Kick-off: six-axis arc welding robot

Integrators who build welding cells for makers of steel furniture, vehicle brackets and gates want a floor-mounted six-axis MIG/MAG robot that arrives complete with torch, wire feeder and wire spool. They will take 2,000 a year.

What it has to do:
- Carry 10 kg at the tool face, torch included, with its mass centre up to 80 mm ahead of the face and 80 mm off its axis.
- Reach 1,454 mm from the base axis to the wrist centre.
- Swing ±150° about the base, tilt the torch 90° either way and roll it ±180°.
- Move the three main axes at 150°/s or more and the wrist axes at 200°/s or more.
- Return to a point within ±0.1 mm.
- Weld at 200 A with the arc on for 60% of the time.
- Weigh at most 250 kg with a full spool, as the buyers' hoists lift no more.

It works indoors among spatter and grinding dust, sealed to IP54. Between elbow and torch, no cable may catch on fixtures. In a power cut the arm must hold still and keep its position count. If the control fails, each main axis must be stopped mechanically at full speed and load.

Given interfaces:
- Floor plate: four M16 on a 270 mm square about the base axis, and two 12 mm dowels, one 100 mm ahead and 145 mm to the left of the axis, the other diagonally opposite.
- Tool face: 62 h7 spigot 6 mm high, eight M4 on a 56 mm circle, and a 4 mm pin on that circle.
- Wire: ISO 544 spools S270 and S300, 15 kg.
- Cabinet: 220 V servo supply.

We machine, hob gears, cut and form sheet, paint and assemble in house, but we can't grind gear teeth. Foundries, forges, moulders, heat treaters, harness shops and drive makers supply the rest.

# The design

**A metre and a half of arm on one shoulder**

I put J2 170 mm ahead of the base axis, make the lower arm 614 mm long, and set the wrist centre 640 mm along and 200 mm above J3. That gives 170 + 614 + √(640² + 200²) = 1,454.5 mm.

The shoulder sizes the drives. With the arm stretched level, the tool's mass centre can lie 1,482 mm from J2: 10 × 9.81 × 1.482 = 145 N m. I estimate 65 kg of arm and feeder, centred 0.61 m out, which adds 389 N m. J2 must therefore hold about 534 N m. A 1 kW motor of 4.8 N m through a 101:1 reducer gives 4.8 × 101 × 0.8 = 388 N m and fails. The 2 kW motor of 9.5 N m gives 768 N m, within the cycloidal reducer's 784. J3 sees 85 N m from the tool and some 59 from forearm and wrist, and there a 1 kW motor at 105:1 gives 403 N m.

I consider moving the J3 motor down to the shoulder and driving the elbow through a parallel link. The motor weighs 7.1 kg, so this would save 7.1 × 9.81 × 0.614 = 43 N m, or 8%. In return the link would add two joints and limit how far the elbow folds back. The motor stays on the J3 axis.

The wire supply is split for the same reason. A full spool at the elbow would add 15.7 × 9.81 × 0.614 = 95 N m, so it stands on the turret. The 6 kg feeder goes behind the elbow, where the torch cable to the wrist is only 0.73 m long. The price is a loose wire conduit between the two. Its ends move up to 1.56 m apart, so it is 1.75 m long, and its slack hangs in a loop behind the robot.

**A cable through the middle of J4, J5 and J6**

A torch cable outside the forearm would wrap round it as J4 turns, and would catch on fixtures. I run it through the axes instead, and so no motor can sit on J4 or J6.

J4 is a strain wave unit with a 44 mm bore, driven by a belt from a 400 W motor beside it. Inside the bore come an aluminium liner of 40 mm bore, an acetal tube 25 mm outside and 22 inside, and the 15 mm cable. The wrist motors' wires lie in the 7.5 mm between tube and liner. The tube draws out to the rear for service, once the feeder is off.

J5 has to hold the tool at √(180² + 80²) = 197 mm, which is 19.3 N m, plus about 1.5 N m for the wrist itself. A size 20 strain wave unit is rated at 25 N m.

J6 needs 10 × 9.81 × 0.08 = 7.8 N m. Another 44 mm bore unit would weigh 2.85 kg at the far end of the arm and would still need an offset drive. I use a belt in one fork prong, a bought pair of mitre gears on the J5 axis, and a 13-tooth pinion on a 77-tooth ring gear. The whole ratio is 26.3 and the rating 11 N m. That puts 11 / 0.0385 = 286 N on the ring gear's teeth.

We can't grind teeth, so hardening must not distort them. The J6 ring gear and both J1 gears are of quenched and tempered 42CrMo4 and are hobbed last, on ground seats. Only the small J6 pinion is case-hardened after hobbing. It runs in an eccentric cartridge, which two set screws rock to take up the play.

The swivel at the wrist lets J6 turn without twisting the cable. J4's 190° goes into 696 mm of it, or 273° a metre.

The base needs a clear centre too. J1's 1 kW motor stands on the turret, off the axis, and drives a hollow reducer through a 33 to 95 tooth pair. The harness rises through a fixed steel tube with an acetal liner, and 645 mm of loose trunk takes the turn: 167 / 0.645 = 259° a metre.

**Stopping it without the control**

J2 and J3 run into polyurethane buffers on cast lugs, 40 mm across on J2 and 30 mm on J3. I estimate 395 J and 44 kN at J2, against a dog that yields at 60 kN.

On J1 a cast dog hits a 32 × 12 mm steel bar, which bends and is then renewed. I expect an overrun of 400 J. A motor that still pushes with its peak of 1,200 N m, over the 7° or so that J1 turns as the bar bends, adds 147 J, which makes 547 J. Once a 25 mm bar yields right through, it takes 12 × 25² / 4 × 355 = 666 N m, and over 30° that is 349 J, or 198 J short. At 30 mm it takes 502 J and is still 45 J short. At 32 mm it takes 1,091 N m and 571 J.

The dog's far corner bears on the bar 29 mm from its seat, so the force rises to 1,091 / 0.029 = 38 kN. On the dog's root of 12 × 34 mm that is 93 MPa of shear and 164 MPa of bending, and ductile iron yields at about 300. In its seat the bar levers against one cheek with some 105 kN. Cheeks 40 mm long and 25 mm thick would see 195 MPa of shear, about what grey iron breaks at. They are 50 mm long and 39 mm thick, and see 90 MPa. The push on its corner, 6 mm off the dog's middle, also twists the dog with 38 × 6 = 228 N m. That adds some 175 MPa of shear and makes 268, while the iron yields in shear at about 173. The dog would give way before the bar, so it must be made thicker or bear nearer its middle, and be worked out again.

The base's 7 mm roof is too thin for the cheeks. With the 2 mm that stand on it, 9 mm of iron lie under the bar. The 105 kN act some 10 mm above the middle of that, and so bend it with 1,050 N m. Over the cheek's 50 mm that is 1,050 / (50 × 9² / 6) = 1.56 kN/mm², or 1,560 MPa. Even if the roof beside the cheek takes half, 780 MPa are left, and grey iron breaks at some 250. The roof would crack before the bar bends. Before release it must be made thicker or ribbed under the cheeks, and worked out again.

**Iron below, aluminium above**

At 2,000 a year the links are sand castings with cores, which give hollow links with room for harness and drives. The base is grey iron; turret and lower arm are ductile iron. From the elbow outward every kilogram loads J2, so elbow housing, forearm and wrist housing are A356 in T6. Most cast walls get at least 1° of draft, and most machined faces 3 mm of stock. The covers of elbow and forearm are simple shells that draw straight off a core, so they are gravity die cast. Brackets and plates are laser-cut steel, some of them bent. Most round pieces are turned. The spool's spindle and drag bush are moulded in glass-filled nylon.

Motors, reducers, bearings, belts, mitre gears, seals, torch and feeder are bought. Every axis motor has a spring-applied brake and an absolute encoder. A lithium cell on a lid at the rear keeps the count, and is changed with the cabinet on but its stop pressed, which cuts the servo power and sets the brakes.

**Putting it together, and getting back in**

The cable tube and stop bar go into the base. The turret, with its reducer already on, is lowered over the tube and screwed up from below. J1 motor, J2 drive, lower arm, elbow, forearm, wrist, feeder and torch follow. The body harness is then drawn in from the base, plugs first. What closes round it is slit, split or slotted, apart from the elbow's cable cover, which is threaded on. The remaining covers and the spool holder complete it. Belts are set by sliding the motor plates.

**Against the memo**

- **Payload: met.** J2 holds 534 of 768 N m, J3 144 of 403, J4 about 21 of 52, J5 about 21 of 25, J6 7.8 of 11. J1 is upright, so weight puts no torque on it. The arm's masses are estimates.
- **Reach: met,** 1,454 mm.
- **Ranges: met.** J1 ±167°, J5 105° and 130°, J6 ±210°. The controller must also keep the torch off the turret when J3 is folded.
- **Speed: met.** 169°/s on the main axes; J5 is the slowest wrist axis at 220°/s.
- **Repeatability: to be tested.** The J1 gears have 0.16 mm of backlash at 71.25 mm radius. Through 36.75:1 that is 0.09 mm at the wrist centre at full reach, and 0.12 mm at the nozzle with the torch stretched out. The J6 mesh adds 0.07 mm at the nozzle before it is adjusted. This is the price of unground teeth. The play of the reducers and mitre gears comes on top, and has to be added up before release.
- **Welding current: to be tested for heat.** 200 × √0.6 = 155 A, and eight 6 mm² ropes carry 3.2 A/mm².
- **Mass: met on paper, to be weighed.** The rated mass is 200 kg complete; an estimate from the pieces comes nearer 218 kg. Both are under 250.
- **IP54: to be tested.** The covers of elbow, forearm and connector box sit on 1 mm nitrile gaskets squeezed to 0.8. The hatch under the base has drain holes instead; behind it runs only the sleeved trunk, which enters the connector box through a sealing gland.
- **Snagging: to be tested at the ends of J5's travel.** The torch cable lies within the forearm's outline. The conduit loop behind the robot needs free room in the cell.
- **Power cut: count met** by the cell; **holding still to be tested.** J2's brake must hold 534 / 101 = 5.3 N m at the motor, and its rating is still to be confirmed.
- **Mechanical stops: not met on J1** as drawn, as its dog would yield and the roof under its bar would crack; **to be tested** on all three axes, J1 first, for its strengthened dog and its stiffened roof. On paper the bar itself takes 571 J and needs to take 547. That is only 4% over an estimate, so J1's overrun must still be calculated from the final masses, and so must the load on J3's buffers and lugs.
- **Floor plate, tool face, spools and 220 V supply: met.** The anchor holes lie at ±135 mm and the dowels at 100 and 145 mm; the spigot is 62 h7 and 6 mm high; an S300 spool reaches 117 mm into the 138 mm cover.
- **Cable life: to be tested,** in the trunk, in the torch cable and above all in the wrist motors' wires, which take J4's 190° in 325 mm, or 585° a metre.

design.py (build123d, millimetres) builds the pieces and their assembly, and ends with product, the parts list, where each made piece names the folder of its shop programs. Part 1 of 6:

FILE: design.py
"""Six-axis hollow-wrist arc welding robot: 10 kg payload, 1454 mm reach, with wire spool, feeder and torch."""

import math
from bisect import bisect
from functools import cache
from itertools import accumulate
from typing import NamedTuple

from build123d import *


class Cut(NamedTuple):
    """A machined feature. Its mouth looks along way and lies at that level; spots are in the two other axes."""

    kind: str  # drill, passage (blind, ends in the drill's point), tap, ream, sink (counterbore), seat (H7, with lead-in), recess, face, pocket, keyseat
    way: str
    at: float
    spots: list
    d: object  # diameter, or (width, height) of a face, pocket or keyseat
    depth: float
    through: bool = False
    cored: float = 0  # the hole that is there before the cut
    pitch: float = 0  # of a fine thread


class Servo(NamedTuple):
    """An AC servo with brake and absolute encoder."""

    frame: float
    flange: float
    stator: float
    brake: float
    encoder: float
    spigot: float
    circle: float
    screw: float
    shaft: float
    reach: float


class Cycloidal(NamedTuple):
    """A two-stage cycloidal reducer; heights count from the carrier's face."""

    outside: float
    pilot: float
    carrier: float
    length: float
    flange_from: float
    flange_to: float
    case_spots: list
    case_screw: float
    carrier_spots: list
    carrier_screw: float
    bore: float
    o_ring: float  # on the carrier's face, between its bore and its screws


class Gear(NamedTuple):
    module: float
    teeth: int
    start: float
    end: float
    shift: float = 0
    backlash: float = 0.08  # by which its teeth are thinned


class Stop(NamedTuple):
    """A cast lug that carries a buffer. Its face is parallel to the ray at angle, looks to side, and lies that far ahead of the ray."""

    angle: float
    side: int
    face: float
    width: float
    height: float
    level: float  # of the buffer's axis


class Flange(NamedTuple):
    """A leg folded down by 90 degrees from the edge a to b; holes are (along the edge, down the leg, diameter)."""

    a: tuple
    b: tuple
    leg: float
    holes: list


def polar(radius, angle, centre=(0, 0)):
    return centre[0] + radius * math.cos(math.radians(angle)), centre[1] + radius * math.sin(math.radians(angle))


def ring(circle, count, start=0, centre=(0, 0)):
    return [polar(circle / 2, start + 360 * k / count, centre) for k in range(count)]


def grid(columns, rows, across, along, middle=0):
    return [(across * (u - (columns - 1) / 2), middle + along * (v - (rows - 1) / 2)) for v in range(rows) for u in range(columns)]


def triples(circle, start, spread):
    """Three groups of three screws, between a reducer's three crankshafts."""
    return [polar(circle / 2, start + 120 * k + side * spread) for k in range(3) for side in (-1, 0, 1)]


def pitch_radius(teeth):
    return teeth * BELT_PITCH / (2 * math.pi)


def keyseats(shaft, *middles):
    """Seats for the small keys, on +x of a shaft along z."""
    return Cut("keyseat", "+X", shaft / 2, [(0, z) for z in middles], (KEYS[shaft][0], SMALL_KEY), KEYSEAT_DEPTH)


def belt_centres(small, large, teeth):
    """Distance between two pulleys at which a belt of so many teeth is taut."""
    free, step = BELT_PITCH * (teeth - (small + large) / 2), pitch_radius(large) - pitch_radius(small)
    return (free + math.sqrt(free**2 - 8 * step**2)) / 4


# ---------------------------------------------------------------- axes and pose
SHOULDER = (170, 435)  # J2: ahead of J1, above the floor
ARM_LENGTH = 614  # J2 to J3
ELBOW_OFFSET = 200  # J3 to J4
FOREARM_LENGTH = 640  # along J4 to the wrist centre
FLANGE_FACE = 100  # from the wrist centre
ARM_LEAN, ELBOW_LIFT, WRIST_DROP = 22.5, 4, 66.5

# ---------------------------------------------------------------- standards
STOCK, DRAFT = 3, 1  # on cast faces that are machined; of cast walls, in degrees
LEAD_IN = 0.5
EDGE_BREAK = 0.3  # on the open cut edges of pieces that are too large to tumble; they are drawn square
RING_GRIP, SHAFT_GRIP = 0.02, 0.01  # N7 seats of the outer bearing rings, k6 seats of the inner ones, for bearings with C3 play
PILOT_PLAY = 0.06  # of seats over 100, which are milled round
GASKET, GASKET_FITTED, GASKET_BAND, GASKET_EAR = 1, 0.8, 5.5, 12
POCKET_R = 9.5
COVER_EAR, SCALLOP_R, SCALLOP_WALL = 5, 4.4, 3.8  # where a screw holds a cover
CENTRE = [(0, 0)]
PITCH = {3: 0.5, 4: 0.7, 5: 0.8, 6: 1, 8: 1.25, 10: 1.5, 12: 1.75, 16: 2}
CLEAR = {3: 3.4, 4: 4.5, 5: 5.5, 6: 6.6, 8: 9, 10: 11, 12: 13.5}
HEAD = {3: (5.5, 2.5), 4: (7, 3), 5: (8.5, 4), 6: (10, 5), 8: (13, 6), 10: (16, 8), 12: (18, 10)}  # ISO 4762: head, key
BELT_PITCH, BELT_WIDTH, PULLEY_WIDTH = 3, 9, 12  # HTD 3M
PULLEY_HUB, PULLEY_HUB_D, SMALL_PULLEY = 7, 21, 20  # pulleys to so many teeth have a hub
WASHERS = {4: (4.3, 12, 1), 5: (5.3, 10, 1), 6: (6.4, 12, 1.6), 10: (10.5, 20, 2)}  # by screw: bore, outside, thickness
ZERO_PIN, WRIST_ZERO_PIN = 8, 4  # gauge pins that pass through both links of a joint at its zero

# ---------------------------------------------------------------- bought drives
SERVO_2000 = Servo(130, 14, 118, 32, 30, 110, 145, 8, 22, 42)  # J2
SERVO_1000 = Servo(130, 14, 88, 32, 30, 110, 145, 8, 22, 42)  # J1 and J3
SERVO_400 = Servo(60, 8, 76, 28, 20, 50, 70, 5, 14, 30)  # J4
SERVO_150 = Servo(40, 5, 60, 26, 16, 30, 46, 4, 8, 26)  # J5 and J6
KEYS, KEY_ROOM = {8: (3, 5.2), 14: (5, 9), 22: (6, 13.5), 50: (3, 26.2)}, 0.3  # DIN 6885, and 3 wide on the 8 shafts and the thin J4 sleeve; by shaft: width, top over the axis
SMALL_KEY, KEYSEAT_DEPTH = 10, 1.8
MOTOR_O_RING, CASE_GROOVE = 114, 5  # bore of the ring under a motor; from a reducer's flange to the ring on its pilot
RV_100C = Cycloidal(250, 199, 150, 70, 22, 46, ring(233, 14), 10, triples(110, 0, 24), 12, 74, 80)
RV_80N = Cycloidal(189, 160, 130, 74, 26, 51, ring(174, 16, 11.25), 8, triples(96, 15, 33), 10, 23, 70)
RV_42N = Cycloidal(159, 136, 110, 65, 24, 46, ring(147, 16, 11.25), 6, triples(80, -30, 28), 8, 23, 58)
J4_BELT, J5_BELT, J6_BELT = (60, 72, 133), (20, 32, 233), (18, 80, 212)  # teeth: motor, driven pulley, belt

# ---------------------------------------------------------------- hose clamps
CLAMP_SHEET, CLAMP_WIDTH, CLAMP_BEND, CLAMP_CROWN = 1.5, 16, 1.5, 2
HOSE_CLAMP = (32, 58, 72)  # inside, between the screws, length
HOSE_BUSH_D = HOSE_CLAMP[0] + 2.4  # free; the clamp squeezes the bush's web by a tenth
LINE_CLAMP = (22, 42, 54)
TRUNK_D, ARM_HOSE_D, LINE_D, TORCH_CABLE_D = 27, 24, 20, 15  # across the trunk through J1, the grey hose, the black hose and the torch cable
MOTOR_LEAD_D, MOTOR_TAIL_D, SLEEVE_WALL = 11, 6, 0.5  # across the sleeved leads of the J3 motor, and the tail to a motor's power plug
RUBBER_GRIP, CLAMP_LINER_LENGTH = 0.3, 20  # every clamp has a slit rubber lining, so much over the clamp's size and under the hose's; slits are drawn shut
HOSE_SEAL_BORE, HOSE_SEAL, HOSE_GRIP, HOSE_SOCKET = 11, 10, 6, 14  # each length of grey hose ends in a bell-mouthed bush whose web grips and seals the wires; its holes, one to a wire, are drawn as one
SEAL_GRIP = 1.9  # a thick rubber seal is so much over its seat, which squeezes it by a tenth and more


def straddle(clamp, spot, angle):
    """The two screws of a clamp whose feet lie along that angle."""
    return ring(clamp[1], 2, angle, spot)


# ---------------------------------------------------------------- base
DRUM_D, DRUM_TOP, BASE_WALL = 324, 154, 7
FOOT = [(145, 142, 20), (-167, 142, 20), (-167, -142, 20), (145, -142, 20)]
FOOT_HEIGHT, FOOT_RELIEF, FOOT_BLEND = 20, (80, 4), 10
BOX_REAR, BOX_HALF, BOX_LOW, BOX_TOP = -296, 155, 10, 138
BOX_SIDE = [(-100, 102, 12), (-150, 154, -40), (-222, BOX_HALF - 30, 30), (BOX_REAR - 20, BOX_HALF - 12, 12)]
BOX_MIDDLE = (0, (BOX_LOW + BOX_TOP) / 2)
BOX_MOUTH = (282, 100)
STOP_CHEEKS = ((-230, 0), 50, 110, 151)  # middle, length, width, top
STOP_BAR, STOP_BAR_SECTION, STOP_BAR_LEVEL = (-255, -163), (32, 12), 140
J1_FACE, J1_FLOOR = 62, 46  # the reducer's seat and the underside of its floor
FLOOR_HUB = [(52, J1_FACE - 6), (58, J1_FLOOR + 4), (76, J1_FLOOR - STOCK), (178, J1_FLOOR - STOCK), (180, J1_FLOOR + 0.5), (240, J1_FLOOR + 5), (240, J1_FACE - 6)]  # flared under the cable tube
BASE_RIBS, BASE_RIB = (-120, -60, 0, 60, 120), (128, 58, 8)  # between floor, drum and sole: angles; radius of the middle, length, thickness
HATCH_D, HATCH_RECESS, HATCH_SHEET, DRAIN = 190, 7, 1.5, 8  # what drips down the cable tube drains through the hatch and between the feet
TUBE_D, TUBE_BORE, TUBE_COLLAR = 58, 50, 88
TRUNK_GLAND, TRUNK_GLAND_FACE, TRUNK_GLAND_SEAT, GLAND_SHEET = (0, 38), -174, 15, 4  # seals the connector box from the cable room
TRUNK_WAY, SPLIT_GAP = 34, 0.2  # the plugs pass the way one by one; gland plate and lead flange are two halves each, which close round the laid harness
TRUNK_SEAL = (25, 40, 17)  # bore, outside, free length; its holes, one to a cable, are drawn as one
EARTH_THREAD, EARTH_COLLAR, EARTH_RING = 7, 5, 0.8
BASE_SOLE = Cut("face", "-Z", -STOCK, [(-11, 0)], (360, 330), STOCK)
BASE_HATCH_SEAT = Cut("recess", "-Z", 0, CENTRE, 224, HATCH_RECESS, cored=HATCH_D)
BASE_HATCH_TAPS = Cut("tap", "-Z", HATCH_RECESS, ring(207, 6, 30), 4, 8, True)
BASE_UNDER_FLOOR = Cut("recess", "-Z", J1_FLOOR - STOCK, CENTRE, 182, STOCK, cored=52)
BASE_GLAND_TAPS = Cut("tap", "-X", TRUNK_GLAND_FACE, [(-30, 44), (30, 44)], 5, 10)
BASE_EARTH_TAP = Cut("tap", "-Z", BOX_LOW, [(-262, 40)], 5, BASE_WALL, True)
BASE_DOWELS = Cut("ream", "-Z", 0, [(100, 145), (-100, -145)], 12, FOOT_HEIGHT, True)  # 12 H7
BASE_ANCHORS = Cut("drill", "-Z", 0, [(x, y) for x in (-135, 135) for y in (-135, 135)], 18, FOOT_HEIGHT, True)  # for M16
BASE_CARRIER_HOLES = Cut("drill", "-Z", J1_FLOOR, RV_100C.carrier_spots, CLEAR[12], J1_FACE + 4 - J1_FLOOR, True)
BASE_CARRIER_SEAT = Cut("seat", "+Z", J1_FACE + 4, CENTRE, RV_100C.carrier + PILOT_PLAY, 4, cored=52)
BASE_COLLAR_RECESS = Cut("recess", "+Z", J1_FACE, CENTRE, TUBE_COLLAR + 1, 4, cored=52)
BASE_TUBE_SEAT = Cut("seat", "+Z", J1_FACE - 4, CENTRE, TUBE_D, J1_FACE - 4 - J1_FLOOR, True, cored=52)
BASE_REAR = Cut("face", "-X", BOX_REAR - STOCK, [BOX_MIDDLE], (2 * BOX_HALF + 6, BOX_TOP - BOX_LOW + 6), STOCK)
BASE_PLATE_TAPS = Cut("tap", "-X", BOX_REAR, [(y, z) for y in (-147, -49, 82, 147) for z in (BOX_LOW + 8, BOX_TOP - 8)], 5, 11)
BASE_STOP_SLOT = Cut("pocket", "+Z", STOP_CHEEKS[3], [STOP_CHEEKS[0]], (STOP_CHEEKS[1] + 24, STOP_BAR_SECTION[0] + 0.4), STOP_CHEEKS[3] - STOP_BAR_LEVEL)
BASE_STOP_TAP = Cut("tap", "+Z", STOP_BAR_LEVEL, [(-236, 0)], 6, STOP_BAR_LEVEL - BOX_TOP + BASE_WALL, True)
STOP_BAR_SINK = Cut("sink", "+Z", STOP_BAR_LEVEL + STOP_BAR_SECTION[1], BASE_STOP_TAP.spots, 11, 6.5)
STOP_BAR_HOLE = Cut("drill", "+Z", STOP_BAR_SINK.at, BASE_STOP_TAP.spots, CLEAR[6], STOP_BAR_SECTION[1], True)
BASE_J1_ZERO = Cut("ream", "+Z", STOP_CHEEKS[3], [(-224, 29)], ZERO_PIN, 10)
BASE_DRAIN = Cut("drill", "+X", DRUM_D / 2, [(0, J1_FACE + 8.5)], DRAIN, 18, True)  # of the reducer's well
J1_OUTLET_R, J1_OUTLET_ANGLE, J1_OUTLET_O_RING = 60, 60, 10  # grease that is pumped in on the turret drives the old down past a crankshaft of the reducer and out through the floor
BASE_GREASE_HOLE = Cut("passage", "+Z", J1_FACE, [polar(J1_OUTLET_R, J1_OUTLET_ANGLE)], 8, (J1_FACE - J1_FLOOR) / 2)
BASE_GREASE_SEAL = Cut("sink", "+Z", J1_FACE, BASE_GREASE_HOLE.spots, J1_OUTLET_O_RING + 4, 1.6)  # for a cord of 2, squeezed by a fifth
BASE_OUTLET = Cut("tap", "+X", DRUM_D / 2 - 6, [(0, J1_FACE - BASE_GREASE_HOLE.depth)], 10, 10, True, pitch=1)
BASE_OUTLET_WAY = Cut("passage", "+X", BASE_OUTLET.at, BASE_OUTLET.spots, 9, BASE_OUTLET.at - J1_OUTLET_R + 4.5)
ON_J1_OUTLET = Rot(0, 0, J1_OUTLET_ANGLE)

# ---------------------------------------------------------------- connector plate
PANEL_SHEET, PANEL_BACK = 5, BOX_REAR - GASKET_FITTED
PANEL_FACE, PANEL_SIZE = PANEL_BACK - PANEL_SHEET, (2 * BOX_HALF - 2, BOX_TOP - BOX_LOW - 1)
POWER_SOCKET, SIGNAL_SOCKET = (110, 74), (54, 74)  # heavy-duty housings, size 16B; pins in the one and sleeves in the other, so that their leads can't be swapped
SOCKET_CUTOUT, SOCKET_SCREWS, SOCKET_DEPTH = (35, 86), grid(2, 2, 32, 103), 14
POWER_PINS = [(4, grid(4, 1, 7, 0, -22)), (2.5, grid(4, 2, 6.6, 6.6, -7.3)), (1.6, grid(6, 2, 4.4, 5.6, 7.3)), (1.6, grid(6, 2, 4.4, 5.6, 22))]  # modules of 40, 16, 10 and 10 A: pin, places
SIGNAL_SLEEVES, EARTH_CONTACTS = grid(6, 12, 4.4, 5), grid(1, 2, 0, 72)
FEEDER_SOCKET, WELD_SOCKET, GAS_SOCKETS = (-58, 104), (-76, 52), [(-112, 106), (-124, 80)]
FEEDER_SOCKET_D, WELD_SOCKET_D, GAS_SOCKET_D = 20, 24, 12
WELD_STUD, WELD_LUGS, WELD_WASHER = 18, 4, (10.5, 23, 2.5)  # each welding lead has a crimped lug of its own; a conical washer keeps the stack pressed on the socket's stud
WELD_PALM, WELD_BARREL, WELD_BARREL_AT = (10.5, 17, 2.5), (5.8, 8.5, 24), (19, 0)  # bore, outside, height
WELD_STUD_TAP = Cut("tap", "-Z", -WELD_STUD, CENTRE, 10, 16, True)
BOARD_MIDDLE, BOARD_SIZE, BOARD_THICK, BOARD_STANDOFF = (-6, 74), (52, 92), 1.6, 8
BOARD_HOLES, HOLDER_PEGS = [(u, v) for u in (-21, 21) for v in (-41, 41)], [(-7, 23.2), (-19, -23.2)]
PANEL_SOCKET_TAPS = Cut("tap", "-X", PANEL_FACE, [(y + u, z + v) for y, z in (POWER_SOCKET, SIGNAL_SOCKET) for u, v in SOCKET_SCREWS], 4, PANEL_SHEET, True)
LID_SIZE, LID_OPENING, LID_SHEET, LID_BACK = (68, 120), (55, 95), 3, PANEL_FACE - GASKET_FITTED  # the cell comes out on this lid, with the controller on
PANEL_LID_TAPS = Cut("tap", "-X", PANEL_FACE, [(BOARD_MIDDLE[0] + u, BOARD_MIDDLE[1] + v) for u in (-26, 26) for v in (-54, 54)], 4, PANEL_SHEET, True)
LID_BOARD_TAPS = Cut("tap", "+X", LID_BACK, [(BOARD_MIDDLE[0] + u, BOARD_MIDDLE[1] + v) for u, v in BOARD_HOLES], 3, LID_SHEET, True)

# ---------------------------------------------------------------- J1 gearing
# For want of a gear grinder, the teeth are hobbed last, in quenched and tempered steel, so that no quench puts them out of true
CENTRE_GEAR, J1_PINION = Gear(1.5, 95, 0, 14), Gear(1.5, 33, 0, 16)  # 620 MPa on the flanks at peak torque, at 300 HB
J1_MOTOR = (0, CENTRE_GEAR.module * (CENTRE_GEAR.teeth + J1_PINION.teeth) / 2)
J1_MOTOR_FACE, CENTRE_GEAR_LEVEL, CENTRE_GEAR_BORE = 182, 141, 70
J1_PINION_HUB, J1_PINION_LENGTH = 42, 30
J1_INPUT_BEARING = (30, 40, 90)  # in the reducer's carrier: from, to, diameter
CENTRE_GEAR_SINKS = Cut("sink", "+Z", CENTRE_GEAR.end, ring(86, 6), 10, 6)
CENTRE_GEAR_HOLES = Cut("drill", "+Z", CENTRE_GEAR.end, CENTRE_GEAR_SINKS.spots, CLEAR[5], CENTRE_GEAR.end, True)
J1_INPUT_TAPS = Cut("tap", "+Z", CENTRE_GEAR_LEVEL, CENTRE_GEAR_SINKS.spots, 5, 8, True)
J1_PINION_TAP = Cut("tap", "+X", J1_PINION_HUB / 2, [(0, 23)], 5, J1_PINION_HUB / 2 - KEYS[SERVO_1000.shaft][1], True)
TUBE_SEAL, TUBE_FOOT, TUBE_TOP = (TUBE_D, 72, 8), -12, 123
CABLE_TUBE = [(TUBE_BORE + 1.5, TUBE_FOOT), (TUBE_D - 1, TUBE_FOOT), (TUBE_D + 0.05, TUBE_FOOT + 1), (TUBE_D + 0.05, -4), (TUBE_COLLAR, -4), (TUBE_COLLAR, 0),
              (TUBE_D, 0), (TUBE_D, TUBE_TOP - 2), (TUBE_D - 1.5, TUBE_TOP), (TUBE_BORE + 1.5, TUBE_TOP), (TUBE_BORE, TUBE_TOP - 2), (TUBE_BORE, TUBE_FOOT + 2)]  # diameter, height
TUBE_LINER_BORE, TUBE_LINER_LIP, TUBE_LINER_END, TUBE_LINER_TAPER = 46, 3, TUBE_FOOT - TUBE_TOP - 4, 2.6  # a moulded acetal liner hangs in the tube by its round lip and stands out below, so that the trunk touches no steel
TUBE_LINER_BEAD, TUBE_GROOVE = TUBE_BORE + 1, (TUBE_BORE + 1.6, TUBE_TOP - 8, TUBE_TOP - 4)  # its bead snaps into this groove
TUBE_LINER = [(TUBE_LINER_BORE - TUBE_LINER_TAPER + 2, TUBE_LINER_END), (TUBE_BORE - TUBE_LINER_TAPER, TUBE_LINER_END), (TUBE_BORE - 0.2, -8), (TUBE_LINER_BEAD, -5.5), (TUBE_BORE - 0.2, -4),
              (TUBE_BORE - 0.2, 0), (TUBE_D - 0.5, 0), (TUBE_D - 0.5, TUBE_LINER_LIP), (TUBE_LINER_BORE, TUBE_LINER_LIP), (TUBE_LINER_BORE - TUBE_LINER_TAPER, TUBE_LINER_END + 4)]

# ---------------------------------------------------------------- turret
BOWL = [(157, -177, 177, -177, 177, (2, 2), 0), (200, -178, 186, -164, 176, (2.3, 2), -5), (250, -180, 205, -120, 175, (2.6, 2), -10),
        (300, -180, 230, -84, 175, (2.7, 2.2), -15), (350, -180, 254, -50, 175, (2.7, 2.6), -15), (400, -180, 273, -42, 175, (2.7, 3), -15)]
TURRET_WALL, TURRET_FLOOR, GEAR_ROOM_TOP = 8, 169, 160
BOWL_RIM = [(-100, 276), (20, 276), (180, 312), (245, 354)]
SHOULDER_D, J2_MOTOR_FACE, CARRIER_FACE = 216, 15, -96
J2_SEAT = CARRIER_FACE + RV_80N.flange_to
WEB = [(*SHOULDER, SHOULDER_D / 2), (66, 180, 16), (152, 180, 16)]
WEB_POCKET = [(215, 340, 14), (84, 340, 14), (78, 190, 14), (146, 190, 14)]
WEB_FOOT = [(150, 165), (171, 165), (179, 198), (150, 198)]  # fills the wedge between bracket and bowl
TRAY_EYES = [(-199, -118), (-199, 72)]  # the tray's rear corners are solid
TRAY = [(*TRAY_EYES[0], 15), (-168, -165, 12), (-150, -165, 12), (-132, 111, 15), (*TRAY_EYES[1], 15)]
TRAY_ROOM = [(-197, -93, 9), (*TRAY_EYES[0], -14), (-182, -138, 9), (-167, -159, 9), (-166, -176, -6), (-150, -200, 10), (90, -200, 10), (90, -140, 10), (-8, -124, -6), (-24, 0, 10),
             (-88, 131, 9), (-176, 82, 9), (*TRAY_EYES[1], -14), (-197, 47, 9)]
TRAY_LOW, TRAY_FLOOR, TRAY_STEP, TRAY_TOP = TURRET_FLOOR - 1, 179, 260, 285
TRAY_RELIEF = [(-200, TRAY_STEP + 8, 8), (-96, TRAY_STEP + 8, 8), (-84, TRAY_TOP + 15, 8), (-200, TRAY_TOP + 15, 8)]  # clears the lower arm over the whole stroke of its rear buffer
TURRET_SIDE, LEDGE_TOP = 178, 190
SKIRT_D, J1_SEAT = 256, J1_FACE + RV_100C.flange_to
GEAR_ROOM_WALL = [(0, 0, 107), (33, -5, 93), (*J1_MOTOR, 38)]  # thick under the shoulder bracket
GEAR_ROOM_ROOF = [(0, 0, 44), (-66, 0, 13), (-40, -62, 13), (70, -16, 44)]  # its thick part runs into the foot of the shoulder bracket
TRUNK_CLAMP, TURRET_CLAMP = (-162, -14), (-66, -138)
J1_DOG, ZERO_TAB = ((170, 0), 12, 34), ((-208, 0), 74, 76)  # middle, length, width
ZERO_TAB_LEVELS = (165, 183)
J2_STOP_R, J2_DOG, J2_DOG_SIZE = 123, 106, (40, 28)
J2_DOG_FOOT, J2_DOG_STEP = (polar(109, J2_DOG), 70, 44), -102  # on this foot the dog yields at 60 kN, as the lugs do
J2_STOPS = [Stop(angle, side, -36.5, 30, 40, -76) for angle, side in ((-53, 1), (200, -1))]  # square to the dog at half of the buffer's stroke
LUG_ROOT, DOG_WIDTH = -22, 24
BUFFER, BUFFER_STUD = (30, 30), (8, 12)  # polyurethane; takes an overrun of J3 at full speed and load
SHOULDER_BUFFER = (40, 30)  # takes an overrun of J2 at full speed and load
TURRET_SKIRT_FACE = Cut("recess", "-Z", J1_SEAT - STOCK, CENTRE, SKIRT_D + 4, STOCK, cored=RV_100C.pilot - 6)
TURRET_J1_PILOT = Cut("seat", "-Z", J1_SEAT, CENTRE, RV_100C.pilot + PILOT_PLAY, 22, cored=RV_100C.pilot - 6)
TURRET_J1_TAPS = Cut("tap", "-Z", J1_SEAT, RV_100C.case_spots, 10, 18.5)
TURRET_TUBE_HOLE = Cut("recess", "-Z", GEAR_ROOM_TOP, CENTRE, TUBE_D + 2, J1_MOTOR_FACE + STOCK - GEAR_ROOM_TOP, True, cored=54)
TURRET_SEAL_SEAT = Cut("seat", "-Z", GEAR_ROOM_TOP, CENTRE, TUBE_SEAL[1], TUBE_SEAL[2] + 1, cored=TUBE_D + 2)
TURRET_DECK = Cut("pocket", "+Z", J1_MOTOR_FACE + STOCK, [J1_MOTOR], (136, 136), STOCK)
TURRET_J1_SPIGOT = Cut("seat", "+Z", J1_MOTOR_FACE, [J1_MOTOR], SERVO_1000.spigot + PILOT_PLAY, 5, cored=60)
TURRET_J1_MOTOR_TAPS = Cut("tap", "+Z", J1_MOTOR_FACE, ring(SERVO_1000.circle, 4, 45, J1_MOTOR), 8, 13.5)
TURRET_J1_GREASE = Cut("tap", "+Z", J1_MOTOR_FACE + STOCK, [(-66, 0), (-40, -62)], 10, J1_MOTOR_FACE + STOCK - GEAR_ROOM_TOP, True, pitch=1)
TURRET_J2_FACE = Cut("recess", "-Y", J2_SEAT - STOCK, [SHOULDER], 198, STOCK, cored=RV_80N.pilot - 6)
TURRET_J2_PILOT = Cut("seat", "-Y", J2_SEAT, [SHOULDER], RV_80N.pilot + PILOT_PLAY, 21, cored=RV_80N.pilot - 6)
TURRET_J2_TAPS = Cut("tap", "-Y", J2_SEAT, [(SHOULDER[0] + u, SHOULDER[1] + v) for u, v in RV_80N.case_spots], 8, 18)
TURRET_LEDGE_FACE = Cut("pocket", "-Y", -TURRET_SIDE - STOCK, [(-36, 180)], (240, 28), STOCK)
TURRET_POST_FACE = Cut("recess", "-Y", -TURRET_SIDE - STOCK, [(-3, 260)], 24, STOCK)
TURRET_GUARD_TAPS = Cut("tap", "-Y", -TURRET_SIDE, [(-122, 180), (-32, 180), (58, 180), *TURRET_POST_FACE.spots], 5, 11)
TURRET_J2_PAD = Cut("pocket", "+Y", J2_MOTOR_FACE + STOCK, [SHOULDER], (140, 140), STOCK)
TURRET_J2_SPIGOT = Cut("seat", "+Y", J2_MOTOR_FACE, [SHOULDER], SERVO_2000.spigot + PILOT_PLAY, 5, cored=96)
TURRET_J2_MOTOR_TAPS = Cut("tap", "+Y", J2_MOTOR_FACE, ring(SERVO_2000.circle, 4, 45, SHOULDER), 8, 19)
TURRET_J2_GREASE = Cut("tap", "+Z", SHOULDER[1] + SHOULDER_D / 2 + 2, [(SHOULDER[0], -22)], 10, 36, True, pitch=1)
TURRET_SPOOL_PAD = Cut("face", "+Y", TURRET_SIDE + STOCK, [(4, 221)], (172, 124), STOCK)
TURRET_SPOOL_TAPS = Cut("tap", "+Y", TURRET_SIDE, [(x, z) for x in (-42, 56) for z in (194, 252)], 10, 14, True)
TURRET_EARTH_TAP = Cut("tap", "+Z", TRAY_FLOOR, [(-186, -62)], 5, TRAY_FLOOR - TRAY_LOW, True)
TURRET_DRAINS = Cut("drill", "+Z", TRAY_FLOOR, [(-176, -96), (-176, 60)], CLEAR[6], TRAY_FLOOR - TRAY_LOW, True)
TURRET_TROUGH_DRAINS = Cut("drill", "-Z", BOWL[0][0], [(126, -106), (126, 106)], CLEAR[6], 16, True)
TURRET_TIE_FACE = Cut("sink", "-Y", -88, [(138, 278)], 12, 8)
TURRET_TIE_HOLE = Cut("drill", "-Y", TURRET_TIE_FACE.at, TURRET_TIE_FACE.spots, CLEAR[8], 20, True)
TURRET_EYE_TAPS = [Cut("tap", "+Z", at, [spot], 12, 22) for at, spot in zip((TRAY_STEP, TRAY_TOP, TURRET_J2_GREASE.at), (*TRAY_EYES, (SHOULDER[0], 0)))]  # for three eyebolts DIN 580, to lift the robot
TURRET_J1_ZERO = Cut("ream", "-Z", ZERO_TAB_LEVELS[0], BASE_J1_ZERO.spots, ZERO_PIN, ZERO_TAB_LEVELS[1] - ZERO_TAB_LEVELS[0], True)
TURRET_J2_ZERO = Cut("ream", "-Y", J2_SEAT + 2, [polar(J2_STOP_R, J2_DOG, SHOULDER)], ZERO_PIN, 25, True)
TURRET_FIXTURE_HOLES = [Cut("drill", "-Y", at, [spot], CLEAR[6], depth, True)  # for the screws of the milling fixture
                        for at, spot, depth in ((TURRET_J2_ZERO.at, *TURRET_J2_ZERO.spots, TURRET_J2_ZERO.depth), (J2_SEAT + 1, (114, 334), 12), (-ZERO_TAB[2] / 2, (-236, 174), ZERO_TAB[2]))]
GUARD = [(-140, 191, 20), (70, 195, 24), (-6, 264, 20), (-150, 274, 10)]
GUARD_SHEET, GUARD_EXIT, GUARD_EXIT_D = 3, (-121, 260), 28
GUARD_SLOT = LINE_D + 1  # the black hose is laid in from above

# ---------------------------------------------------------------- lower arm
ARM_INNER, ARM_MID, ARM_WALL, HUB_FLOOR, ARM_OUTER = -110, -120, 7, -124, -180
ARM_ROWS = [(z, x0, x1, y, ARM_INNER, (6, 3.6), ARM_MID) for z, x0, x1, y in (
    (-96, -96, 96, -134), (50, -95, 88, -150), (110, -96, 68, -169), (170, -99, 51, -179), (240, -102, 41, ARM_OUTER), (310, -103, 35, ARM_OUTER),
    (390, -100, 37, ARM_OUTER), (470, -93, 45, -175), (525, -88, 57, -162), (575, -82, 72, -143), (ARM_LENGTH + 77, -77, 77, -131))]
ARM_ENDS = dict(start=(96, "z"), end=(77, "z"))
ARM_TUNNEL = (96, 532)
ARM_TOP = (0, ARM_LENGTH)
ARM_WINDOWS = [[(0, 0, 87), (-30, 128, 42)], [(*ARM_TOP, 69), (-27, 485, 42)]]
ARM_WINDOW_LEVELS = [(HUB_FLOOR, 2), (HUB_FLOOR - 3, -1), (ARM_OUTER - 20, 1)]
ARM_HOSE_CLAMPS, ARM_LINE_CLAMPS = [(-30, 138), (-27, 475)], [(-24, 192), (-28, 395)]
ARM_FLOOR_PADS = [((-30, 119), 76, 58), ((-22, 501), 86, 74)]  # under the stop dogs and the hose clamps
HUB_FACE, HUB_DISCS = HUB_FLOOR - 2, [((0, 0), 186), (ARM_TOP, 154)]  # the hubs stand proud of the windows' floors
ARM_SEAT_LEVEL = CARRIER_FACE + 4
J3_STOP_R, J3_DOGS = 98, (-90, -130)  # a dog for each end of the travel
ARM_J2_ZERO = Cut("ream", "+Y", -56, [polar(J2_STOP_R, J2_DOG)], ZERO_PIN, 12)  # in the ends of the stop dogs
ARM_J3_ZERO = Cut("ream", "+Y", -64, [(0, ARM_LENGTH - J3_STOP_R)], ZERO_PIN, 12)
ARM_J2_SEAT = Cut("seat", "+Y", ARM_SEAT_LEVEL, CENTRE, RV_80N.carrier + PILOT_PLAY, 4)
ARM_J3_SEAT = Cut("seat", "+Y", ARM_SEAT_LEVEL, [ARM_TOP], RV_42N.carrier + PILOT_PLAY, 4)
ARM_J2_HOLES = Cut("drill", "+Y", CARRIER_FACE, RV_80N.carrier_spots, CLEAR[10], CARRIER_FACE - HUB_FACE, True)
ARM_J3_HOLES = Cut("drill", "+Y", CARRIER_FACE, [(u, ARM_LENGTH + v) for u, v in RV_42N.carrier_spots], CLEAR[8], CARRIER_FACE - HUB_FACE, True)
ARM_J2_SINKS = Cut("sink", "-Y", HUB_FACE, ARM_J2_HOLES.spots, 18, 13)
ARM_J3_SINKS = Cut("sink", "-Y", HUB_FACE, ARM_J3_HOLES.spots, 15, 11)
ARM_GREASE_SINKS = Cut("sink", "-Y", HUB_FACE, [(0, 0), ARM_TOP], 18, 4)
ARM_GREASE = Cut("tap", "-Y", HUB_FACE + 4, ARM_GREASE_SINKS.spots, 10, CARRIER_FACE - HUB_FACE - 4, True, pitch=1)
ARM_HOSE_TAPS = Cut("tap", "-Y", HUB_FLOOR + 1, [p for spot in ARM_HOSE_CLAMPS for p in straddle(HOSE_CLAMP, spot, 0)], 5, ARM_INNER - HUB_FLOOR - 1, True)
ARM_LINE_PADS = Cut("face", "-Y", ARM_OUTER - 1 - STOCK, ARM_LINE_CLAMPS, (62, 24), STOCK)
ARM_LINE_TAPS = Cut("tap", "-Y", ARM_OUTER - 1, [p for spot in ARM_LINE_CLAMPS for p in straddle(LINE_CLAMP, spot, 0)], 4, 10, True)

# ---------------------------------------------------------------- J4 drive
J4_AXIS = (0, ELBOW_OFFSET)
J4_MOTOR = (belt_centres(*J4_BELT), ELBOW_OFFSET)
J4_SEAT, J4_OUTPUT, J4_INPUT, J4_ZERO = 233, 259, 193, 71
J4_FLANGE_D, J4_FLANGE, J4_BODY_D, J4_BODY_DEPTH, J4_OUTPUT_D, J4_BORE = 124, 11, 102, 32, 84, 44
BULKHEAD_REAR, BULKHEAD_FRONT, J4_PLATE_SHEET, J4_BELT_MIDDLE = 92, 100, 6, 85
J4_MOTOR_FACE, BARREL_FLOOR = BULKHEAD_FRONT + J4_PLATE_SHEET, 106
J4_PLATE, J4_PLATE_SLOTS = [(-20, 37, 10), (-20, -37, 10), (24, -25, 8), (39, 0, 9), (24, 25, 8)], [(-19, 37), (-19, -37), (38, 0)]
J4_PLATE_TAPS = Cut("tap", "-Z", 0, ring(SERVO_400.circle, 4, 45), 5, J4_PLATE_SHEET, True)
J4_BEARING = (50, 65, 7)
J4_OUTPUT_TAPS = Cut("tap", "+X", J4_OUTPUT, ring(66, 6), 6, 15)
J4_INPUT_TAPS = Cut("tap", "-X", J4_INPUT, ring(62, 6, 30), 3, 7, True)
SLEEVE_FLANGE, SLEEVE_END = J4_INPUT - 5, J4_BELT_MIDDLE - 7
SLEEVE = [(J4_BORE + 1, SLEEVE_END), (49, SLEEVE_END), (49.98, SLEEVE_END + 0.5), (49.98, BULKHEAD_REAR - 1), (50 + SHAFT_GRIP, BULKHEAD_REAR), (50 + SHAFT_GRIP, BULKHEAD_REAR + 7), (53, BULKHEAD_REAR + 7), (53, SLEEVE_FLANGE), (73, SLEEVE_FLANGE),
          (73, J4_INPUT + 2), (69.6, J4_INPUT + 2), (69, J4_INPUT + 1.7), (69, J4_INPUT), (J4_BORE, J4_INPUT), (J4_BORE, SLEEVE_END + 0.5)]
SLEEVE_HOLES = Cut("drill", "+Z", J4_INPUT, J4_INPUT_TAPS.spots, CLEAR[3], 5, True)
SLEEVE_KEYSEAT = keyseats(J4_BEARING[0], J4_BELT_MIDDLE)
LINER_D, LINER_BORE, LINER_SPIGOT, ROOT_FRONT = 42.4, 40, 42, 272  # keeps the wrist leads off the fast input sleeve
LINER_REAR, LINER_FRONT = SLEEVE_END - 3.5, ROOT_FRONT - 2
LINER = [(LINER_BORE + 0.4, LINER_REAR), (LINER_SPIGOT - 0.4, LINER_REAR), (LINER_SPIGOT, LINER_REAR + 0.3), (LINER_SPIGOT, SLEEVE_END), (LINER_D, SLEEVE_END + 1), (LINER_D, J4_OUTPUT - 2),
         (LINER_SPIGOT, J4_OUTPUT - 1), (LINER_SPIGOT, LINER_FRONT - 0.6), (LINER_SPIGOT - 0.4, LINER_FRONT), (LINER_BORE + 0.4, LINER_FRONT), (LINER_BORE, LINER_FRONT - 1), (LINER_BORE, LINER_REAR + 2)]
LINER_COLLAR = [(LINER_BORE + 2.5, LINER_REAR - 1), (46, LINER_REAR - 1), (71, SLEEVE_END - 2.5), (72, SLEEVE_END - 2), (72, SLEEVE_END - 0.5), (LINER_SPIGOT + 0.5, SLEEVE_END - 0.5),
                (LINER_SPIGOT - 0.08, SLEEVE_END - 0.8), (LINER_SPIGOT - 0.08, LINER_REAR), (LINER_BORE + 0.4, LINER_REAR), (LINER_BORE + 0.4, LINER_REAR - 0.3)]  # keeps the wrist leads off the J4 pulley
# The torch cable has a tube of its own through J4, which is drawn out from behind. The wrist leads lie between it and the liner, and so stay inside the housings
TORCH_TUBE_D, TORCH_TUBE_BORE, TORCH_TUBE_REAR, TORCH_TUBE_NOSE, TORCH_TUBE_FRONT = 25, 22, 41, 288, 297
TORCH_TUBE = [(TORCH_TUBE_BORE + 1, TORCH_TUBE_REAR), (TORCH_TUBE_D - 1, TORCH_TUBE_REAR), (TORCH_TUBE_D, TORCH_TUBE_REAR + 0.5), (TORCH_TUBE_D, TORCH_TUBE_NOSE - 2), (TORCH_TUBE_D - 0.2, TORCH_TUBE_NOSE - 1),
              (TORCH_TUBE_D - 0.2, TORCH_TUBE_FRONT), (TORCH_TUBE_BORE + 0.6, TORCH_TUBE_FRONT), (TORCH_TUBE_BORE, TORCH_TUBE_FRONT - 2), (TORCH_TUBE_BORE, TORCH_TUBE_REAR + 2)]

# ---------------------------------------------------------------- elbow housing and its covers
BARREL_D, BARREL_FRONT, BARREL_ROOM = 134, 254, 77
ELBOW_HUB_D, J3_MOTOR_FACE, J3_SEAT, ELBOW_REAR = 166, 5, CARRIER_FACE + RV_42N.flange_to, -84
NECK = [(-83, 10, 61, -47, -6, 5, -24), (0, 10, 143, -48, 8, 5, -20), (72, 50, 213, -50, 30, 5, -12), (117, 80, 252, -53, 42, 5, -6), (176, 96, 253, -56, 50, 5, 0)]
NECK_ROOM = [(14, 96, 146, -39, 0, 3, -20), (72, 88, 204, -42, 21, 4, -12), (117, 104, 236, -45, 34, 4, -6), (140, 112, 192, -45, 36, 4, -4)]
BELT_CASE = [(*J4_AXIS, 68), (83, ELBOW_OFFSET - 136, -90), (*J4_MOTOR, 45), (83, ELBOW_OFFSET + 136, -90)]
BELT_COVER = [(BULKHEAD_REAR, 0), (60, 1.2), (54, 2.6), (50, 6), (48, 12)]  # level, inset
BELT_COVER_ROOM = [(BULKHEAD_REAR + STOCK + 1, 5), (58, 6.4), (52, 12)]
TORCH_GROMMET, LEAD_GROMMET = (TORCH_TUBE_D - 1, 40), (6.5, 16)  # bore, hole; with the slit grommet out, the wrist plugs pass one by one and free the J4 belt
PLINTH = -70
CABLE_COVER_PLAN = [(202, 232, 32), (125, 232, 32), (128, 130, 32), (170, 122, 32), (202, 142, 32)]
CABLE_COVER = [(PLINTH, 0), (-137, 2.4), (-149, 6), (-168, 22), (-172, 30)]
CABLE_COVER_ROOM = [(PLINTH + STOCK + 1, 4.5), (-136, 6.9), (-147, 10), (-167, 27)]
SNOUT_MOUTH, SNOUT_ANGLE, SNOUT_LEVEL, SNOUT_SIZE, SNOUT_BORE = (101, 100), 55, -149, (56, 48, 62), 32  # with the slit grommet out, the hose and all its plugs pass the bore
SNOUT_BELL, SNOUT_SOCKET = 11, 18  # the grommet's mouth is flared so deep, and lets the hose bend on a wide curve
SNOUT_LOBE = [(PLINTH + STOCK, -2, 0), (-151, 0.1, 0), (-160, 0.3, 2), (-167, 0.5, 6.5), (-171.5, 4.5, 10)]  # level, inset, and by how much more the sides close in
SNOUT_ROOM = [(PLINTH + STOCK + 1, 2.4, 0), (-150.5, 4.6, 0), (-158, 4.8, 1.5), (-164, 4.9, 5.5), (-167.5, 5, 11)]
J3_STOPS = [Stop(angle, side, -35, 21, 33, -80) for angle, side in ((-4, -1), (69, 1))]  # back to back on one lug, and square to the dogs at half of the buffer's stroke
LUG_RIB, MOTOR_RIB, RIB_TOP = [(4, 64, 4), (80, 64, 4), (80, 84, 4), (4, 84, 4)], [(-44, -4, 4), (112, -4, 4), (112, 40, 4), (-44, 2, 4)], 92  # from the neck to the top of the hub, and along the J3 motor
ACCESSORY_PADS, ACCESSORY_LEVEL = [(122, -8), (190, -8)], 271
COVER_PORTS = [Cut("tap", "+Z", 0, [(0, 7), (0, 24)], 10, 4.6, True, pitch=1), Cut("tap", "+Z", 0, [(0, 45)], 16, 4.6, True, pitch=1.5)]  # blanked, for the user's air and signal lines
PORT_PLUGS = {10: (8, 14, 10), 16: (12, 21, 17)}  # DIN 910, by thread: its length, collar, across flats
ELBOW_EXIT, ELBOW_EXIT_FACE, ELBOW_EXIT_D = (132, 106), 46, 30  # with the lead flange off, the plugs of J3 and J4 pass
LEAD_FLANGE_D, LEAD_FLANGE_CIRCLE, LEAD_FLANGE_SHEET = 50, 41, 2
MOTOR_GROMMET = (MOTOR_LEAD_D - 1, 22, 29)  # bore, neck, dome; the wires are potted in their sleeve where it grips them
MOTOR_GROMMET_FOOT, MOTOR_GROMMET_FITTED = 2.5, 2  # its foot lies under the lead flange
WRIST_WIRE_HOLE = (-51, ELBOW_OFFSET)
ELBOW_J3_FACE = Cut("recess", "-Y", J3_SEAT - STOCK, CENTRE, 162, STOCK, cored=RV_42N.pilot - 6)
ELBOW_J3_PILOT = Cut("seat", "-Y", J3_SEAT, CENTRE, RV_42N.pilot + PILOT_PLAY, 17, cored=RV_42N.pilot - 6)
ELBOW_J3_TAPS = Cut("tap", "-Y", J3_SEAT, RV_42N.case_spots, 6, 15)
ELBOW_PLINTH_FACE = Cut("pocket", "-Y", PLINTH - STOCK, [(156, 184)], (164, 172), STOCK)
ELBOW_SNOUT_FACE = ELBOW_PLINTH_FACE._replace(spots=[(152, 96)], d=(112, 32))  # the rest of it, beside the upper stop lug
ELBOW_COVER_TAPS = Cut("tap", "-Y", PLINTH, [(122, 257), (198, 257), (227, 186), (176, 98), (101, 165)], 4, 12)
ELBOW_EARTH_TAP = Cut("tap", "-Y", PLINTH, [(160, 159)], 5, 10)
ELBOW_J3_PAD = Cut("pocket", "+Y", J3_MOTOR_FACE + STOCK, CENTRE, (136, 136), STOCK)
ELBOW_J3_SPIGOT = Cut("seat", "+Y", J3_MOTOR_FACE, CENTRE, SERVO_1000.spigot + PILOT_PLAY, 5, cored=90)
ELBOW_J3_MOTOR_TAPS = Cut("tap", "+Y", J3_MOTOR_FACE, ring(SERVO_1000.circle, 4, 45), 8, 19)
ELBOW_EXIT_HOLE = Cut("drill", "+Y", ELBOW_EXIT_FACE, [ELBOW_EXIT], ELBOW_EXIT_D, 8, True)
ELBOW_EXIT_TAPS = Cut("tap", "+Y", ELBOW_EXIT_FACE, ring(LEAD_FLANGE_CIRCLE, 4, 45, ELBOW_EXIT), 4, 8)
ELBOW_ACCESSORY_TAPS = Cut("tap", "+Z", ACCESSORY_LEVEL, [spot for middle in ACCESSORY_PADS for spot in ring(50, 2, 90, middle)], 6, 10)
ELBOW_J3_ZERO = Cut("ream", "-Y", J3_SEAT + 3, [(0, -J3_STOP_R)], ZERO_PIN, LUG_ROOT - J3_SEAT - 3, True)
ELBOW_J4_ZERO = Cut("ream", "+X", BARREL_FRONT, [(0, ELBOW_OFFSET - J4_ZERO)], WRIST_ZERO_PIN, 9)
ELBOW_FIXTURE_HOLES = Cut("drill", "-Y", J3_SEAT - STOCK, ring(147, 4)[:3], CLEAR[5], 64, True)  # for the screws of the milling fixture
ELBOW_J3_GREASE = Cut("tap", "-Z", -ELBOW_HUB_D / 2 - 14, [(28, -31)], 10, 42, True, pitch=1)
ELBOW_J4_MOUTH = Cut("recess", "+X", BARREL_FRONT, [J4_AXIS], J4_FLANGE_D + 1, BARREL_FRONT - J4_SEAT, cored=J4_BODY_D - 6)
ELBOW_J4_SEAT = Cut("seat", "+X", J4_SEAT, [J4_AXIS], J4_BODY_D + PILOT_PLAY, J4_BODY_DEPTH + 1, cored=J4_BODY_D - 6)
ELBOW_J4_TAPS = Cut("tap", "+X", J4_SEAT, ring(113, 12, 15, J4_AXIS), 5, 11)
ELBOW_J4_PAD = Cut("pocket", "+Y", 146, [(BULKHEAD_FRONT + 10, ELBOW_OFFSET)], (20, 130), 78)
ELBOW_BULKHEAD_FACE = Cut("pocket", "-X", BULKHEAD_REAR - 8, [(39, ELBOW_OFFSET + 1)], (220, 142), 8)
ELBOW_BEARING_SEAT = Cut("seat", "-X", BULKHEAD_REAR, [J4_AXIS], J4_BEARING[1] - RING_GRIP, J4_BEARING[2], cored=60)
ELBOW_PLATE_TAPS = Cut("tap", "-X", BULKHEAD_REAR, [(J4_MOTOR[0] + u, J4_MOTOR[1] + v) for u, v in J4_PLATE_SLOTS], 5, BULKHEAD_FRONT - BULKHEAD_REAR, True)
ELBOW_WIRE_HOLE = Cut("drill", "-X", BULKHEAD_REAR, [WRIST_WIRE_HOLE], LEAD_GROMMET[1], BARREL_FLOOR - BULKHEAD_REAR, True)
ELBOW_BELT_COVER_TAPS = Cut("tap", "-X", BULKHEAD_REAR, [polar(61, a, J4_AXIS) for a in (70, 135, 225, 290)] + [polar(39, a, J4_MOTOR) for a in (55, -55)], 4, 10)
ELBOW_REAR_FACE = Cut("face", "-X", ELBOW_REAR - STOCK, [(-22, -12)], (56, 96), STOCK)
ELBOW_BRACKET_TAPS = Cut("tap", "-X", ELBOW_REAR, [(-14, z) for z in (-38, -12, 14)], 8, 19)

# ---------------------------------------------------------------- forearm and its covers
NOSE = (FOREARM_LENGTH, 0)
ARCH = (400, -142, -140)
FOREARM_SIDE = [(*NOSE, 57), (370, -204, 300), (290, 64, 30), (288, -4, 28), ARCH]
FOREARM_ROOT = [(380, 30, 10), (270, 50, 9), (267, -73, 6), ARCH]
FOREARM_HALF, FOREARM_RIM, FOREARM_RECESS, FORK_HALF = 83, 11, 75, 68
FORK_GAP = [(720, FORK_HALF - 10, 10), (535, FORK_HALF - 20, 20), (480, 26, 24)]
J5_ZERO = 61
NOSE_EAR = [(FOREARM_LENGTH + 44, 0, 12), (FOREARM_LENGTH + J5_ZERO, 0, 5)]
MOTOR_ROOM = [(438, 72, 10), (370, 78, 11), (ROOT_FRONT + 20, 68, 20), (ROOT_FRONT + 4, 23, 4), (438, 29, 10)]
CHANNEL_HALF, CHANNEL_TOP, CHANNEL_ROOF, TIE_MOUNT, TIE_MOUNT_TAB = 48, 13, 6, (305, -14), 15
LEAD_CHAMBER, LEAD_CHAMBER_WALL, LEAD_WINDOW = 36, 5, 20  # round the torch tube's nose; a window in its top lets the wrist leads into the motor room
BELL_THROAT, BELL_R, BELL_FRONT = 19, 50, 326

FOREARM_COVER = [(FOREARM_HALF, 0), (95, 0.6), (100, 2.4), (103, 6), (104.5, 13)]
FOREARM_COVER_ROOM = [(FOREARM_HALF - STOCK - 1, 4.5), (96, 5.4), (100.5, 12)]
COVER_SCREWS = [(267, 40), (310, 88), (410, 86), (560, 63), polar(50, 0, NOSE), (600, -41), (480, -11), (372, 2), (288, -25)]
WRIST_MOTOR_LEVEL, WRIST_MOTOR_FACE, WRIST_BELT_MIDDLE = 55, 72, 92
J5_MOTOR, J6_MOTOR = [(FOREARM_LENGTH - math.sqrt(belt_centres(*belt) ** 2 - WRIST_MOTOR_LEVEL**2), WRIST_MOTOR_LEVEL) for belt in (J5_BELT, J6_BELT)]
MOTOR_PLATE, MOTOR_PLATE_SHEET, MOTOR_PLATE_SLOTS = (78, 44), 5, [(-30, 8), (-30, -8), (30, 0)]
MOTOR_PLATE_TAPS = Cut("tap", "-Z", 0, ring(SERVO_150.circle, 2, 45), 4, MOTOR_PLATE_SHEET, True)
J5_OUTPUT, J5_SEAT, J5_FLANGE, J5_FLANGE_D, J5_BODY_D, J5_OUTPUT_D, J5_BOSS = 38, 74, 8, 90, 70, 52, 44
J5_OUTPUT_TAPS = Cut("tap", "-Y", J5_OUTPUT, ring(27, 6), 5, 9)
J5_BEARING = (60, 78, 10)
FOREARM_ROOT_SEAT = Cut("seat", "-X", J4_OUTPUT - 2.5, CENTRE, J4_OUTPUT_D, 2.5, cored=LEAD_CHAMBER)
FOREARM_LINER_SEAT = Cut("seat", "-X", J4_OUTPUT, CENTRE, LINER_SPIGOT - 0.08, LINER_FRONT - J4_OUTPUT, cored=LEAD_CHAMBER)
FOREARM_THROAT = Cut("seat", "-X", TORCH_TUBE_NOSE, CENTRE, TORCH_TUBE_D, TORCH_TUBE_FRONT + 1.5 - TORCH_TUBE_NOSE, cored=BELL_THROAT)  # turns on the greased nose of the torch tube, as a gap seal
FOREARM_CABLE_WAY = Cut("drill", "-X", FOREARM_THROAT.at + FOREARM_THROAT.depth, CENTRE, TORCH_TUBE_BORE, 12, True)
FOREARM_TIE_HOLE = Cut("drill", "-Z", CHANNEL_TOP, [(TIE_MOUNT[0], TIE_MOUNT[1] - TIE_MOUNT_TAB)], CLEAR[4], CHANNEL_ROOF, True)
TIE_MOUNT_TAP = Cut("tap", "-Z", 0, [(0, -TIE_MOUNT_TAB)], 4, 6, True)
FOREARM_ROOT_HOLES = Cut("drill", "-X", J4_OUTPUT, J4_OUTPUT_TAPS.spots, CLEAR[6], ROOT_FRONT - J4_OUTPUT, True)
FOREARM_ACCESS = Cut("drill", "+X", 456, J4_OUTPUT_TAPS.spots[1:3], 12, 11, True)  # for the driver to the upper root screws
FOREARM_FACES = [Cut("face", way, side * (FOREARM_HALF + STOCK), [(483, 19)], (454, 164), STOCK) for way, side in (("+Y", 1), ("-Y", -1))]
FOREARM_COVER_TAPS = [Cut("tap", way, side * FOREARM_HALF, COVER_SCREWS, 4, 9.5) for way, side in (("+Y", 1), ("-Y", -1))]
FOREARM_PLATE_SEATS = [Cut("pocket", way, side * FOREARM_HALF, [spot], (MOTOR_PLATE[0] + 10, MOTOR_PLATE[1] + 2), FOREARM_HALF - WRIST_MOTOR_FACE)
                       for way, side, spot in (("+Y", 1, J5_MOTOR), ("-Y", -1, J6_MOTOR))]
FOREARM_PLATE_TAPS = [Cut("tap", way, side * WRIST_MOTOR_FACE, [(x + u, z + v) for u, v in MOTOR_PLATE_SLOTS], 4, 8, True)
                      for way, side, (x, z) in (("+Y", 1, J5_MOTOR), ("-Y", -1, J6_MOTOR))]
FOREARM_J5_RECESS = Cut("recess", "+Y", FOREARM_HALF, [NOSE], J5_FLANGE_D + 1, FOREARM_HALF - J5_SEAT, cored=J5_BODY_D - 6)
FOREARM_J5_SEAT = Cut("seat", "+Y", J5_SEAT, [NOSE], J5_BODY_D, J5_SEAT - J5_BOSS, True, cored=J5_BODY_D - 6)
FOREARM_J5_TAPS = Cut("tap", "+Y", J5_SEAT, ring(80, 8, 22.5, NOSE), 4, 10)
FOREARM_BEARING_SEAT = Cut("seat", "-Y", -FOREARM_HALF, [NOSE], *J5_BEARING[1:], cored=70)  # a push fit
FOREARM_KEEPER_TAPS = Cut("tap", "-Y", -FOREARM_HALF, [polar(44, a, NOSE) for a in (-60, 60)], 4, 9)  # their washers keep the outer ring in
FOREARM_TRUNNION_WAY = Cut("recess", "-Y", J5_BEARING[2] - FOREARM_HALF, [NOSE], 74, 5, True, cored=70)
FOREARM_J4_ZERO = Cut("ream", "-X", J4_OUTPUT, [(0, -J4_ZERO)], WRIST_ZERO_PIN, 24, True)
FOREARM_J5_ZERO = Cut("ream", "-Y", -FOREARM_HALF, [(FOREARM_LENGTH + J5_ZERO, 0)], WRIST_ZERO_PIN, FOREARM_HALF - FORK_HALF, True)

# ---------------------------------------------------------------- wrist
RING_D, RING_REAR, RING_FRONT = 122, 52, 92
CHEEK = [(0, 0, 41), (62, -24, 8), (62, 24, 8)]
RING_FLUTES, FLUTE_D, FLUTE_END = ring(140, 4, 45), 26, 80
CHEEK_INNER, GEAR_CHEEK, CHAMBER_D, CHAMBER_FLOOR = 20, -66, 40, -26
